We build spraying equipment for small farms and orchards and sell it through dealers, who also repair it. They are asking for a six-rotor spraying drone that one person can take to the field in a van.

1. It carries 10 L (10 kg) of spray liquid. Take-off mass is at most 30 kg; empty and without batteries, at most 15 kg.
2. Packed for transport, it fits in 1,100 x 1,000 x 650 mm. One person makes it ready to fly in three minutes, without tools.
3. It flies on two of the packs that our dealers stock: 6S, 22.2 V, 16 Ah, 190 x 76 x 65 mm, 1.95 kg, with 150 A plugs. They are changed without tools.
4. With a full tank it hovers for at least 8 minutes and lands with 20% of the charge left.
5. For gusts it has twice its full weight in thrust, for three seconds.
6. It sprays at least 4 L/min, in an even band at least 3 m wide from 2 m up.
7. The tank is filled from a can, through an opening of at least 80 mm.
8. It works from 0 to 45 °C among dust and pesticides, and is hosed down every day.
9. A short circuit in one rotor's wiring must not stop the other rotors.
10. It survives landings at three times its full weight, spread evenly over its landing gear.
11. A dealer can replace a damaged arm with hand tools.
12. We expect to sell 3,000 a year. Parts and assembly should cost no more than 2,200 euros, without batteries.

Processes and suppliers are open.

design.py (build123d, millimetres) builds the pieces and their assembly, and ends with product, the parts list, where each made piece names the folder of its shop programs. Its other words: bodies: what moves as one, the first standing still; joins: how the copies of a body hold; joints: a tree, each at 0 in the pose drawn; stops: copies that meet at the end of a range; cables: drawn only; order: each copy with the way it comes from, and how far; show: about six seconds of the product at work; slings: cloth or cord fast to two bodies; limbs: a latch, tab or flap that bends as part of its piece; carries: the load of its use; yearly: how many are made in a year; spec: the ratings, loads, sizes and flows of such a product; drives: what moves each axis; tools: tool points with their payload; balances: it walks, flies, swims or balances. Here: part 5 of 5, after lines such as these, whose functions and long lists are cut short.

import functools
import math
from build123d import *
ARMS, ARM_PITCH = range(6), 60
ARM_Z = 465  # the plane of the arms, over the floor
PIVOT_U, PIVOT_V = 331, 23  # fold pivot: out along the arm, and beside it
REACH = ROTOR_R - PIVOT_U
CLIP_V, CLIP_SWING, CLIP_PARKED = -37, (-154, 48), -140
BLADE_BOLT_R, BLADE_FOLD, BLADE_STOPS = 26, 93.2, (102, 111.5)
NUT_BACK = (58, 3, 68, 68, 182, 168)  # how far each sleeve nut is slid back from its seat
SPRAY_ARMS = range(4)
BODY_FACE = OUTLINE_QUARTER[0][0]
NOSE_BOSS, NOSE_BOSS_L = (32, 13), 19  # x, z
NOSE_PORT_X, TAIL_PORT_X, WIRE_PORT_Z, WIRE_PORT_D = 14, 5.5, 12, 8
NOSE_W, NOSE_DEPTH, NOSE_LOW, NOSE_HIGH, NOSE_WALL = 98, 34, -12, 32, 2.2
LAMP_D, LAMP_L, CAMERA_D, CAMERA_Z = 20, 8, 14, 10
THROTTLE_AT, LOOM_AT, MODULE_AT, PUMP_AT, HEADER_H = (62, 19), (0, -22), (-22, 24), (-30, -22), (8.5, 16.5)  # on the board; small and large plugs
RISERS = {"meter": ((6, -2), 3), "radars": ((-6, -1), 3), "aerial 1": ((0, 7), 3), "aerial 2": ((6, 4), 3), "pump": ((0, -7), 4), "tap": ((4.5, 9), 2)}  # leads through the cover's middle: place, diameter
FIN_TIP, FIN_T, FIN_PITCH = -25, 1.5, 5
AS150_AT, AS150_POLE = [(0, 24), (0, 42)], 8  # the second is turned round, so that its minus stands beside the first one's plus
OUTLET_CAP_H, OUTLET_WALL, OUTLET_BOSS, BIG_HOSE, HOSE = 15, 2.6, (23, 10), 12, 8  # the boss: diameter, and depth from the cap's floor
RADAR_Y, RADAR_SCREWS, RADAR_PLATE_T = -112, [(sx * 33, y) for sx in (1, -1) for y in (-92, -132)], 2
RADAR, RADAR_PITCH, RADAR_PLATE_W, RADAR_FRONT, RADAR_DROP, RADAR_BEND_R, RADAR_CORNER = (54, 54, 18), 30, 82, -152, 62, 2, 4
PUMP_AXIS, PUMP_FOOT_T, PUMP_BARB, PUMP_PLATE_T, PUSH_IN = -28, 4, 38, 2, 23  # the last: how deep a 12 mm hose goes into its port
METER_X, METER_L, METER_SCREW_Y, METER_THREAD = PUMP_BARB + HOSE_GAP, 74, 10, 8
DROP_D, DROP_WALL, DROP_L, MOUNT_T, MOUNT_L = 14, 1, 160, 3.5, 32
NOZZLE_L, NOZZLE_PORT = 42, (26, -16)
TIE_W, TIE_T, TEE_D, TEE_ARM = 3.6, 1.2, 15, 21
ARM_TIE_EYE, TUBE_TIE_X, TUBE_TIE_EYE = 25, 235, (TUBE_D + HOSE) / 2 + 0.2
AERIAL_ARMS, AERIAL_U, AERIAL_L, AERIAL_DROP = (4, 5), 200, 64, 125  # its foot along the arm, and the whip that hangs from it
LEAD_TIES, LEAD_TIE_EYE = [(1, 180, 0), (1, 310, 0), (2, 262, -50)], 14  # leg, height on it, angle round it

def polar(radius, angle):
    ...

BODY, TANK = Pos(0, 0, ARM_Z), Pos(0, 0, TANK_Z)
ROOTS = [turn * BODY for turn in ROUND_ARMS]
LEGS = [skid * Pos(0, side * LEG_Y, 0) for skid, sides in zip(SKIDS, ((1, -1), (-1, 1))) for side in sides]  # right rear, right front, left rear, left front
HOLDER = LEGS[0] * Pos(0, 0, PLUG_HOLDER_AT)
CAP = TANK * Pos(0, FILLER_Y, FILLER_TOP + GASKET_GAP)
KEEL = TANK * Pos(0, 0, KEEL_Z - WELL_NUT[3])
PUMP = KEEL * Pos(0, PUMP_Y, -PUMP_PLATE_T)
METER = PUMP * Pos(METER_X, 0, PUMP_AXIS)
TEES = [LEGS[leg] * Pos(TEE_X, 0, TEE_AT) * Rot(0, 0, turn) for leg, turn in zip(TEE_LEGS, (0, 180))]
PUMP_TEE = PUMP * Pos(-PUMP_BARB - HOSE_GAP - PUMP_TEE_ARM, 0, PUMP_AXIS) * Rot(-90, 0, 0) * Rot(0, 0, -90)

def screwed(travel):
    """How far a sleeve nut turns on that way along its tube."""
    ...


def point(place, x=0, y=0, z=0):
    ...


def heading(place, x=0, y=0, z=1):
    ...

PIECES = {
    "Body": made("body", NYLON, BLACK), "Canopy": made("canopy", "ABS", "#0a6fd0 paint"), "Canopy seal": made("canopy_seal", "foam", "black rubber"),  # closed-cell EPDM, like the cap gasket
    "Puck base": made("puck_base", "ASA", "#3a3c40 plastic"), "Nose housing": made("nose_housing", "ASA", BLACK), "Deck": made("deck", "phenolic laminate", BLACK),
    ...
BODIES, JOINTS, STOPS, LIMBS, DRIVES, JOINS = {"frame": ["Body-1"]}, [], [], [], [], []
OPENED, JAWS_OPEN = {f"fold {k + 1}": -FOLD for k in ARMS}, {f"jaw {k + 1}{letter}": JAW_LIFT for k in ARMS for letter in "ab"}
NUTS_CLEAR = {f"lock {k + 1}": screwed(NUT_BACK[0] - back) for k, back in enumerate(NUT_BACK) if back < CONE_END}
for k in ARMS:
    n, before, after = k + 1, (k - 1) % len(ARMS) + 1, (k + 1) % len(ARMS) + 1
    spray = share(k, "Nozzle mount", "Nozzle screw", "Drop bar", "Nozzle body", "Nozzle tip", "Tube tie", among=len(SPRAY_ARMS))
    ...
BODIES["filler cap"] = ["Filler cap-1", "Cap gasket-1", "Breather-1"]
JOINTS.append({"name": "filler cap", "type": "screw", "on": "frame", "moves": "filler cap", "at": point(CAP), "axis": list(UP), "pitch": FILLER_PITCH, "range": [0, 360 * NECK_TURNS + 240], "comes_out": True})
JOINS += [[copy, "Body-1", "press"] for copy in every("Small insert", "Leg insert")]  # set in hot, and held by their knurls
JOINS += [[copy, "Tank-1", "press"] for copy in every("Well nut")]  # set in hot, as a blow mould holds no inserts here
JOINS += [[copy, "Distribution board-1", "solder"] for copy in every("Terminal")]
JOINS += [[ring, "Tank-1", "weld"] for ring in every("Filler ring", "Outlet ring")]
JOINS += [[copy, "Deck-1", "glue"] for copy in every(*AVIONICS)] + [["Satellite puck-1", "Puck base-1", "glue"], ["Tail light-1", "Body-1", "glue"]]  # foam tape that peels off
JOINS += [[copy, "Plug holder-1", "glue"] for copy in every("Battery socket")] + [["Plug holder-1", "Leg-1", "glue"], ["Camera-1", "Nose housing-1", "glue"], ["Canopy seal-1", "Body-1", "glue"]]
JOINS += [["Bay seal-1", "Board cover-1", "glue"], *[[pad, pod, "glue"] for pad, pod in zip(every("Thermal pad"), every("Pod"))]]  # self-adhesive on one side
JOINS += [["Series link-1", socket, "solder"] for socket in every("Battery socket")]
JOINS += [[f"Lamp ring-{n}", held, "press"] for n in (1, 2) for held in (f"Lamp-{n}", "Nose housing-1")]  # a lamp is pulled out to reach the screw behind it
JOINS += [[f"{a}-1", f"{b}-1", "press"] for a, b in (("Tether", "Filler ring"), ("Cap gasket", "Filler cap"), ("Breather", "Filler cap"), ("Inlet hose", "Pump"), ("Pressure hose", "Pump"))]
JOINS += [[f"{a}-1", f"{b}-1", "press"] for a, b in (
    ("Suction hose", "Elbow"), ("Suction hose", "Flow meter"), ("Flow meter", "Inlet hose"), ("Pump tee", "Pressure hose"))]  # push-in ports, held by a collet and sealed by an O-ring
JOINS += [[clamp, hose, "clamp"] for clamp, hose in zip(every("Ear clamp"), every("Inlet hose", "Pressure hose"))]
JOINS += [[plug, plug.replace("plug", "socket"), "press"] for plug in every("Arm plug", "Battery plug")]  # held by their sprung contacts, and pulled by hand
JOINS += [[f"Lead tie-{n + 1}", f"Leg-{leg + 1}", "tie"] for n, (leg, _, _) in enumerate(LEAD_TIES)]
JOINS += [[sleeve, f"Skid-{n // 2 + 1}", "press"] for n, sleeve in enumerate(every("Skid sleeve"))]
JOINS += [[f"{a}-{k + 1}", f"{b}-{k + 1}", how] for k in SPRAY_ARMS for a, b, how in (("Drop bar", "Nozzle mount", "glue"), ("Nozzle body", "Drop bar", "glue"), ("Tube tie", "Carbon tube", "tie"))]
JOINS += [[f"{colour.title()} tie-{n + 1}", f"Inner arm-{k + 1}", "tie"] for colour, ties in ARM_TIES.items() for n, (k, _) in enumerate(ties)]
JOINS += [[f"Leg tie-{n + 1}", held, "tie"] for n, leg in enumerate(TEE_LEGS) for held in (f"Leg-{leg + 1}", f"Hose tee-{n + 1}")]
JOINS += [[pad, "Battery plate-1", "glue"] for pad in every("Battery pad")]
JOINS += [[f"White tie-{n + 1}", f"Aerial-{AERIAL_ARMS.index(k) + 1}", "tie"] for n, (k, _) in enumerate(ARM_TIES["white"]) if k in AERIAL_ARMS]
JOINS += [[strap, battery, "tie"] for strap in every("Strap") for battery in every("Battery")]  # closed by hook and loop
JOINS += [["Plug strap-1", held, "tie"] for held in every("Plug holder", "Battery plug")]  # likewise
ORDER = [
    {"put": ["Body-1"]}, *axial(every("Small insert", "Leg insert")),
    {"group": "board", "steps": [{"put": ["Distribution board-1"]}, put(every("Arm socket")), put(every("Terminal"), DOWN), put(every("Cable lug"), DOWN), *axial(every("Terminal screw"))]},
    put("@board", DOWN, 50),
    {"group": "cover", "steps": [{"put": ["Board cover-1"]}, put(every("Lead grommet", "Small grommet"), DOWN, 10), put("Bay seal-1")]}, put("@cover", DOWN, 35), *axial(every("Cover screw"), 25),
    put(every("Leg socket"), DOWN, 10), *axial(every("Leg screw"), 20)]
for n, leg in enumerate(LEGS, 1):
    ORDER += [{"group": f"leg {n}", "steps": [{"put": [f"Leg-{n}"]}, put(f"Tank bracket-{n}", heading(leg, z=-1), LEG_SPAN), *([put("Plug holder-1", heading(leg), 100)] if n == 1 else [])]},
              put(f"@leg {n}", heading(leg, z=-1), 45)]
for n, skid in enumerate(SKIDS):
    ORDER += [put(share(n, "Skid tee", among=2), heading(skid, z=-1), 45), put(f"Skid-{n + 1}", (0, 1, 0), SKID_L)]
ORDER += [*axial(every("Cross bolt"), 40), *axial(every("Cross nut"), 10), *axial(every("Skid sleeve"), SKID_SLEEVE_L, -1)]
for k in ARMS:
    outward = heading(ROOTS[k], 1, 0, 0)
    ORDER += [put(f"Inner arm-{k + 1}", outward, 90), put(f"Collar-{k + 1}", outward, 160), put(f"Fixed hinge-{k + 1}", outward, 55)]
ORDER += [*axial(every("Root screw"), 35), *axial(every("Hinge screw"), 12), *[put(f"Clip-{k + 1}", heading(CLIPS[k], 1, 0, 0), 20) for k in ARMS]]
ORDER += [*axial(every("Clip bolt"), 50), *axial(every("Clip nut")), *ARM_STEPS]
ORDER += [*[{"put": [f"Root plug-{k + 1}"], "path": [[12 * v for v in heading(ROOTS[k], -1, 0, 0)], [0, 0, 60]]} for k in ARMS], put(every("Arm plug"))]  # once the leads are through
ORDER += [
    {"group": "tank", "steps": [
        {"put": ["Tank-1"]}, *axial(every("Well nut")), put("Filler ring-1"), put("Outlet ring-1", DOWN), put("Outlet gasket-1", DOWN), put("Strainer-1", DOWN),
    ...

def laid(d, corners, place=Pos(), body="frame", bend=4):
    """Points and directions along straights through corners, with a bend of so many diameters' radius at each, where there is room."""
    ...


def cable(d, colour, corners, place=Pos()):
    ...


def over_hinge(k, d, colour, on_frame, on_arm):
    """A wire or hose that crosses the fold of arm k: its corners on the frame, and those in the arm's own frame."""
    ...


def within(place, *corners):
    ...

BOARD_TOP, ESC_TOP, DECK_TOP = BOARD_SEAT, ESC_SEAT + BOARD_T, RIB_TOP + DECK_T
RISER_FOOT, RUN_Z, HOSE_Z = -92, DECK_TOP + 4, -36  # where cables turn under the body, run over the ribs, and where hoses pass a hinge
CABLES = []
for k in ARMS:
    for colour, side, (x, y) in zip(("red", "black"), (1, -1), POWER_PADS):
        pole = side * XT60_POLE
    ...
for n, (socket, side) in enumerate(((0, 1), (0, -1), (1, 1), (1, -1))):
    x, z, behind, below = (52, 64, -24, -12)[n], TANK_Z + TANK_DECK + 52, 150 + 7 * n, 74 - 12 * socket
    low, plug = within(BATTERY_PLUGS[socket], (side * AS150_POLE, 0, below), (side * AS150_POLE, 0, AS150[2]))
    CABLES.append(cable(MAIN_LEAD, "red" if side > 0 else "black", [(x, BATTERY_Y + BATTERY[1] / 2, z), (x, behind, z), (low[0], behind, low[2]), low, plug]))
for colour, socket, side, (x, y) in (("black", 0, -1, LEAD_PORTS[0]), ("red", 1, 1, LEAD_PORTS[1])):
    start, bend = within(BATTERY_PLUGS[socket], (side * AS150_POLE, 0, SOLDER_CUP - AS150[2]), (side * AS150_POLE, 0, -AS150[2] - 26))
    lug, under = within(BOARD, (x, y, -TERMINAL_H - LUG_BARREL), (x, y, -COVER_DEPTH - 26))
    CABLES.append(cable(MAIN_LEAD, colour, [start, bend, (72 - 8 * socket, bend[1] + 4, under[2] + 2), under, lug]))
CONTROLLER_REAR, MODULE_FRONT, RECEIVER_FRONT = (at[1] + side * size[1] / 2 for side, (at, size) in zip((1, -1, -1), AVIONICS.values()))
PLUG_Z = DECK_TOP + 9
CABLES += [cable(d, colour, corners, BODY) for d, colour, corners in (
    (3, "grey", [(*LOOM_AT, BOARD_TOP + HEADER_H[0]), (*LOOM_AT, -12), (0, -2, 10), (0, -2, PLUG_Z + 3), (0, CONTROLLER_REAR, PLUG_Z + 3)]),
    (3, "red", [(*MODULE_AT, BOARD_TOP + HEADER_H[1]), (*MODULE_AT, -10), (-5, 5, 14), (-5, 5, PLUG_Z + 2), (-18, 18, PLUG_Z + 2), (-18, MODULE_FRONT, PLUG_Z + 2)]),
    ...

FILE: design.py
for side in (1, -1):
    x, port = side * (NOSE_BOSS[0] - 6.2), NOSE_PORT_X + 0.9 * side
    CABLES.append(cable(1.6, "red", [(x, LAMP_L - NOSE_DEPTH - BODY_FACE, NOSE_BOSS[1]), (x, -BODY_FACE - 13 + 4 * (side < 0), NOSE_BOSS[1]), (port, -BODY_FACE - 6, 13.5), (port, 10.5 - BODY_FACE, 13.5),
                                     (port, 10.5 - BODY_FACE, RUN_Z + 3), (side - 46, -90, RUN_Z + 3), (side - 46, MODULE_FRONT, RUN_Z + 3)], BODY))


def riser(lead, *to_module):
    """Up through both grommets and the board, and on to a module on the deck."""
    (x, y), _ = RISERS[lead]
    return within(BODY, (x, y, RISER_FOOT), (x, y, to_module[0][2]), *to_module)


def up_front_leg(side):
    """Round the right front leg from under the tank, up its outside through both ties, and round it again to the body."""
    return within(LEGS[1], (-25, side * 22, 135), (LEAD_TIE_EYE + 1, side * 18, 140), (LEAD_TIE_EYE + 1, side * 1.6, 166), (LEAD_TIE_EYE + 1, side * 1.6, 335), (6, side * 17, 358))


METER_LEAD, RADAR_SIDE = point(METER, METER_L / 2, -16), RADAR[0] / 2
TERRAIN_Z, OBSTACLE_Y = point(KEEL)[2] - RADAR_PLATE_T - RADAR[2] / 2, RADAR_FRONT - RADAR[2] / 2
CABLES += [
    cable(3, "black", [METER_LEAD, (METER_LEAD[0], -50, METER_LEAD[2]), *up_front_leg(1), (60, -12, ARM_Z + RISER_FOOT),
                       *riser("meter", (14, -16, PLUG_Z + 3), (14, CONTROLLER_REAR, PLUG_Z + 3))]),
    cable(3, "black", [(-RADAR_SIDE, RADAR_Y, TERRAIN_Z), (-55, RADAR_Y, TERRAIN_Z), (-55, OBSTACLE_Y, 105), (-RADAR_SIDE, OBSTACLE_Y, 105)]),
    cable(3, "black", [(RADAR_SIDE, OBSTACLE_Y, 105), (70, OBSTACLE_Y, 105), *up_front_leg(-1), (70, -70, ARM_Z + RISER_FOOT - 6),
                       *riser("radars", (-14, -16, PLUG_Z + 3), (-14, CONTROLLER_REAR, PLUG_Z + 3))])]
for k, lead, x in zip(AERIAL_ARMS, ("aerial 1", "aerial 2"), (16, 24)):
    CABLES.append(cable(3, "black", [*within(ROOTS[k], (AERIAL_U, 0, -ARM_TIE_EYE), (AERIAL_U - 7, 0, -ARM_TIE_EYE), (172, 0, -60), (90, 0, RISER_FOOT + 12)),
                                     *riser(lead, (x, 20, PLUG_Z + 1), (x, RECEIVER_FRONT, PLUG_Z + 1))]))

# The tap from the series link to the power module, over the main leads
CABLES.append(cable(2, "yellow", [*within(HOLDER, (AS150_POLE, 33, 37), (AS150_POLE, 33, 56)),
                                  *within(BODY, (*RISERS["tap"][0], -77), (*RISERS["tap"][0], RUN_Z + 1), (-15, 22, RUN_Z + 1), (-15, MODULE_FRONT, RUN_Z + 1))]))

# The pump's lead, with its spare length coiled round the left rear arm
PUMP_LEAD_AT = polar(LEAD_TIE_EYE + 1.2, LEAD_TIES[2][2])
PUMP_END, COIL_TURNS, COIL_PITCH = point(PUMP, 0, 111, PUMP_AXIS), 4, 4.4
COIL = [["frame", point(ROOTS[2], 237 + COIL_PITCH * n / 8, 22.5 * y, 27 * z - 5), heading(ROOTS[2], COIL_PITCH / math.tau, -22.5 * z, 27 * y)]
        for n in range(8 * COIL_TURNS + 1) for y, z in [polar(1, 45 * n - 90)]]
CABLES.append({"d": 4, "finish": "black rubber", "through": [
    *laid(4, [*within(BODY, (*PUMP_AT, BOARD_TOP + HEADER_H[1]), (*PUMP_AT, -6), (*RISERS["pump"][0], -6), (*RISERS["pump"][0], RISER_FOOT + 4)), *within(ROOTS[2], (190, -45, -62), (236, -45, -34), (236, -18, -34))]), *COIL,
    *laid(4, [*within(ROOTS[2], (255, 8, -32), (256, 27, -32), (246, 27, -56), (185, 22, -62)),
              *within(LEGS[2], (*PUMP_LEAD_AT, 365), (*PUMP_LEAD_AT, 165)), (-95, 200, 112), (0, PUMP_END[1] + 24, PUMP_END[2]), PUMP_END])]})

# Hoses: from the pump to the tees on the rear legs, and from these to the four nozzles
for tee, end, between in ((TEES[0], 1, [(-120, 164, 100), (-220, 100, 135)]), (TEES[1], -1, [(60, 52, 90), (225, 10, 125)])):
    CABLES.append(cable(HOSE, "white", [*within(PUMP_TEE, (0, 0, end * TEE_ARM), (0, 0, end * 56)), *between, *within(tee, (0, 0, -130), (0, 0, -TEE_ARM))]))
HOSE_STARTS = [
    [*within(TEES[1], (0, TEE_ARM, 0), (0, 50, 0)), (238, -30, 310), (205, -122, 335), (150, -85, 372), *within(ROOTS[0], (160, 0, -75))],
    [*within(TEES[1], (0, 0, TEE_ARM), (0, 0, 44)), (190, 110, 375), *within(ROOTS[1], (170, -20, -70))],
    [*within(TEES[0], (0, 0, TEE_ARM), (0, 0, 44)), (-175, 110, 375), *within(ROOTS[2], (165, 15, -70))],
    [*within(TEES[0], (0, TEE_ARM, 0), (0, 55, 0)), *within(ROOTS[3], (165, 0, -75))]]
NOZZLE_Z = FIN_TIP - MOUNT_T - DROP_L + NOZZLE_PORT[1]
for k, start in zip(SPRAY_ARMS, HOSE_STARTS):
    CABLES.append(over_hinge(k, HOSE, "white", start + within(ROOTS[k], (205, 0, -ARM_TIE_EYE), (266, 0, -ARM_TIE_EYE), (295, 0, HOSE_Z), (PIVOT_U - 12, 0, HOSE_Z)),
                             [(12, 0, HOSE_Z), (TUBE_TIE_X - 55, 0, HOSE_Z), (TUBE_TIE_X - 12, 0, -TUBE_TIE_EYE), (TUBE_TIE_X + 28, 0, -TUBE_TIE_EYE),
                              (REACH - 80, 0, NOZZLE_Z), (REACH - NOZZLE_PORT[0], 0, NOZZLE_Z)]))


SHOW = [
    {"move": {**NUTS_CLEAR, **JAWS_OPEN}, "seconds": 0.3},
    {"move": OPENED, "seconds": 1.5},
    {"move": {**{f"lock {k + 1}": screwed(-NUT_BACK[k]) for k in ARMS}, **{f"clip {k + 1}": CLIP_PARKED for k in ARMS}, **dict.fromkeys(JAWS_OPEN, 0)}, "seconds": 1.4},
    {"move": {f"blade {k + 1}{letter}": -side * BLADE_FOLD for k in ARMS for side, letter in zip((1, -1), "ab")}, "seconds": 0.9},
    {"light": True, "seconds": 0.2},
    {"move": {f"rotor {k + 1}": 1440 * (-1) ** k for k in ARMS}, "seconds": 3, "steady": True}]

product = {
    "name": "Six-rotor 10 L spraying drone",
    "yearly": 3000,
    "pieces": PIECES, "bodies": BODIES, "joins": JOINS, "joints": JOINTS, "stops": STOPS, "limbs": LIMBS, "drives": DRIVES,
    "slings": [["Tether-1", "frame", "filler cap"]],
    "tools": [{"on": "Tank-1", "at": point(TANK, 0, 30), "payload_kg": 10}],
    "balances": True,
    "carries": [{"on": ["Tank-1"], "newtons": 100}],
    # Rails. 44.4 V: two 6S batteries in series, by 150 A plugs, the copper link and 10 mm2 leads to the distribution board; pulling a plug cuts it.
    # It carries 80 A in the hover with a full tank, and 120 A in a climb. Each controller holds its motor to 25 A, and lets it take 62 A for three seconds;
    # should all six do so at once, the plugs' contacts warm by 17 K. Each arm has a 60 A fuse of its own on the board, so that a short there stops one rotor only.
    # 12 V 2 A and 5 V 3 A: from the power module, which the board feeds through a 5 A fuse.
    # The module also reads each pack, by a tap soldered to the series link. A 10 kilohm resistor there keeps a chafed tap wire to 2.5 mA.
    # Motors 1 to 6: each by three 2.5 mm2 phase wires from its pod's controller board, which has two 2.5 mm2 wires from an XT60 and a throttle lead from a header beside it.
    # The flight controller (5 V) drives these headers and the pump's speed input through the grey loom; it stops the motors on the pilot's command or a lost link.
    # Pump: 44.4 V 1.4 A and its speed signal in one lead from a plug on the board, behind a 5 A fuse.
    # Into the flight controller, by leads that also feed all but the receiver: satellite puck and both radars (CAN, with 12 V passed through; the radars share one lead), flow meter (pulses), receiver (S.BUS), tail light.
    # 12 V: both lamps, and the receiver, which feeds the camera and has two aerials. Each pod's navigation light sits on its controller board.
    "cables": CABLES,  # each arm's three wires run in one braided sleeve, and their slack lies in the tubes when the arm is open
    "order": ORDER, "show": SHOW,
    "spec": {"grams": 17000, "volts": 44.4,  # 13.1 kg for the aircraft and 3.9 kg for its batteries, with the tank empty
             "loads": [{"in": "Pressure hose-1", "bar": 3.5}],
             "flows": [{"of": "water", "bar": 0.02, "in": point(CAP, z=-10), "out": point(PUMP, 2 - PUMP_BARB, 0, PUMP_AXIS)}]},
}
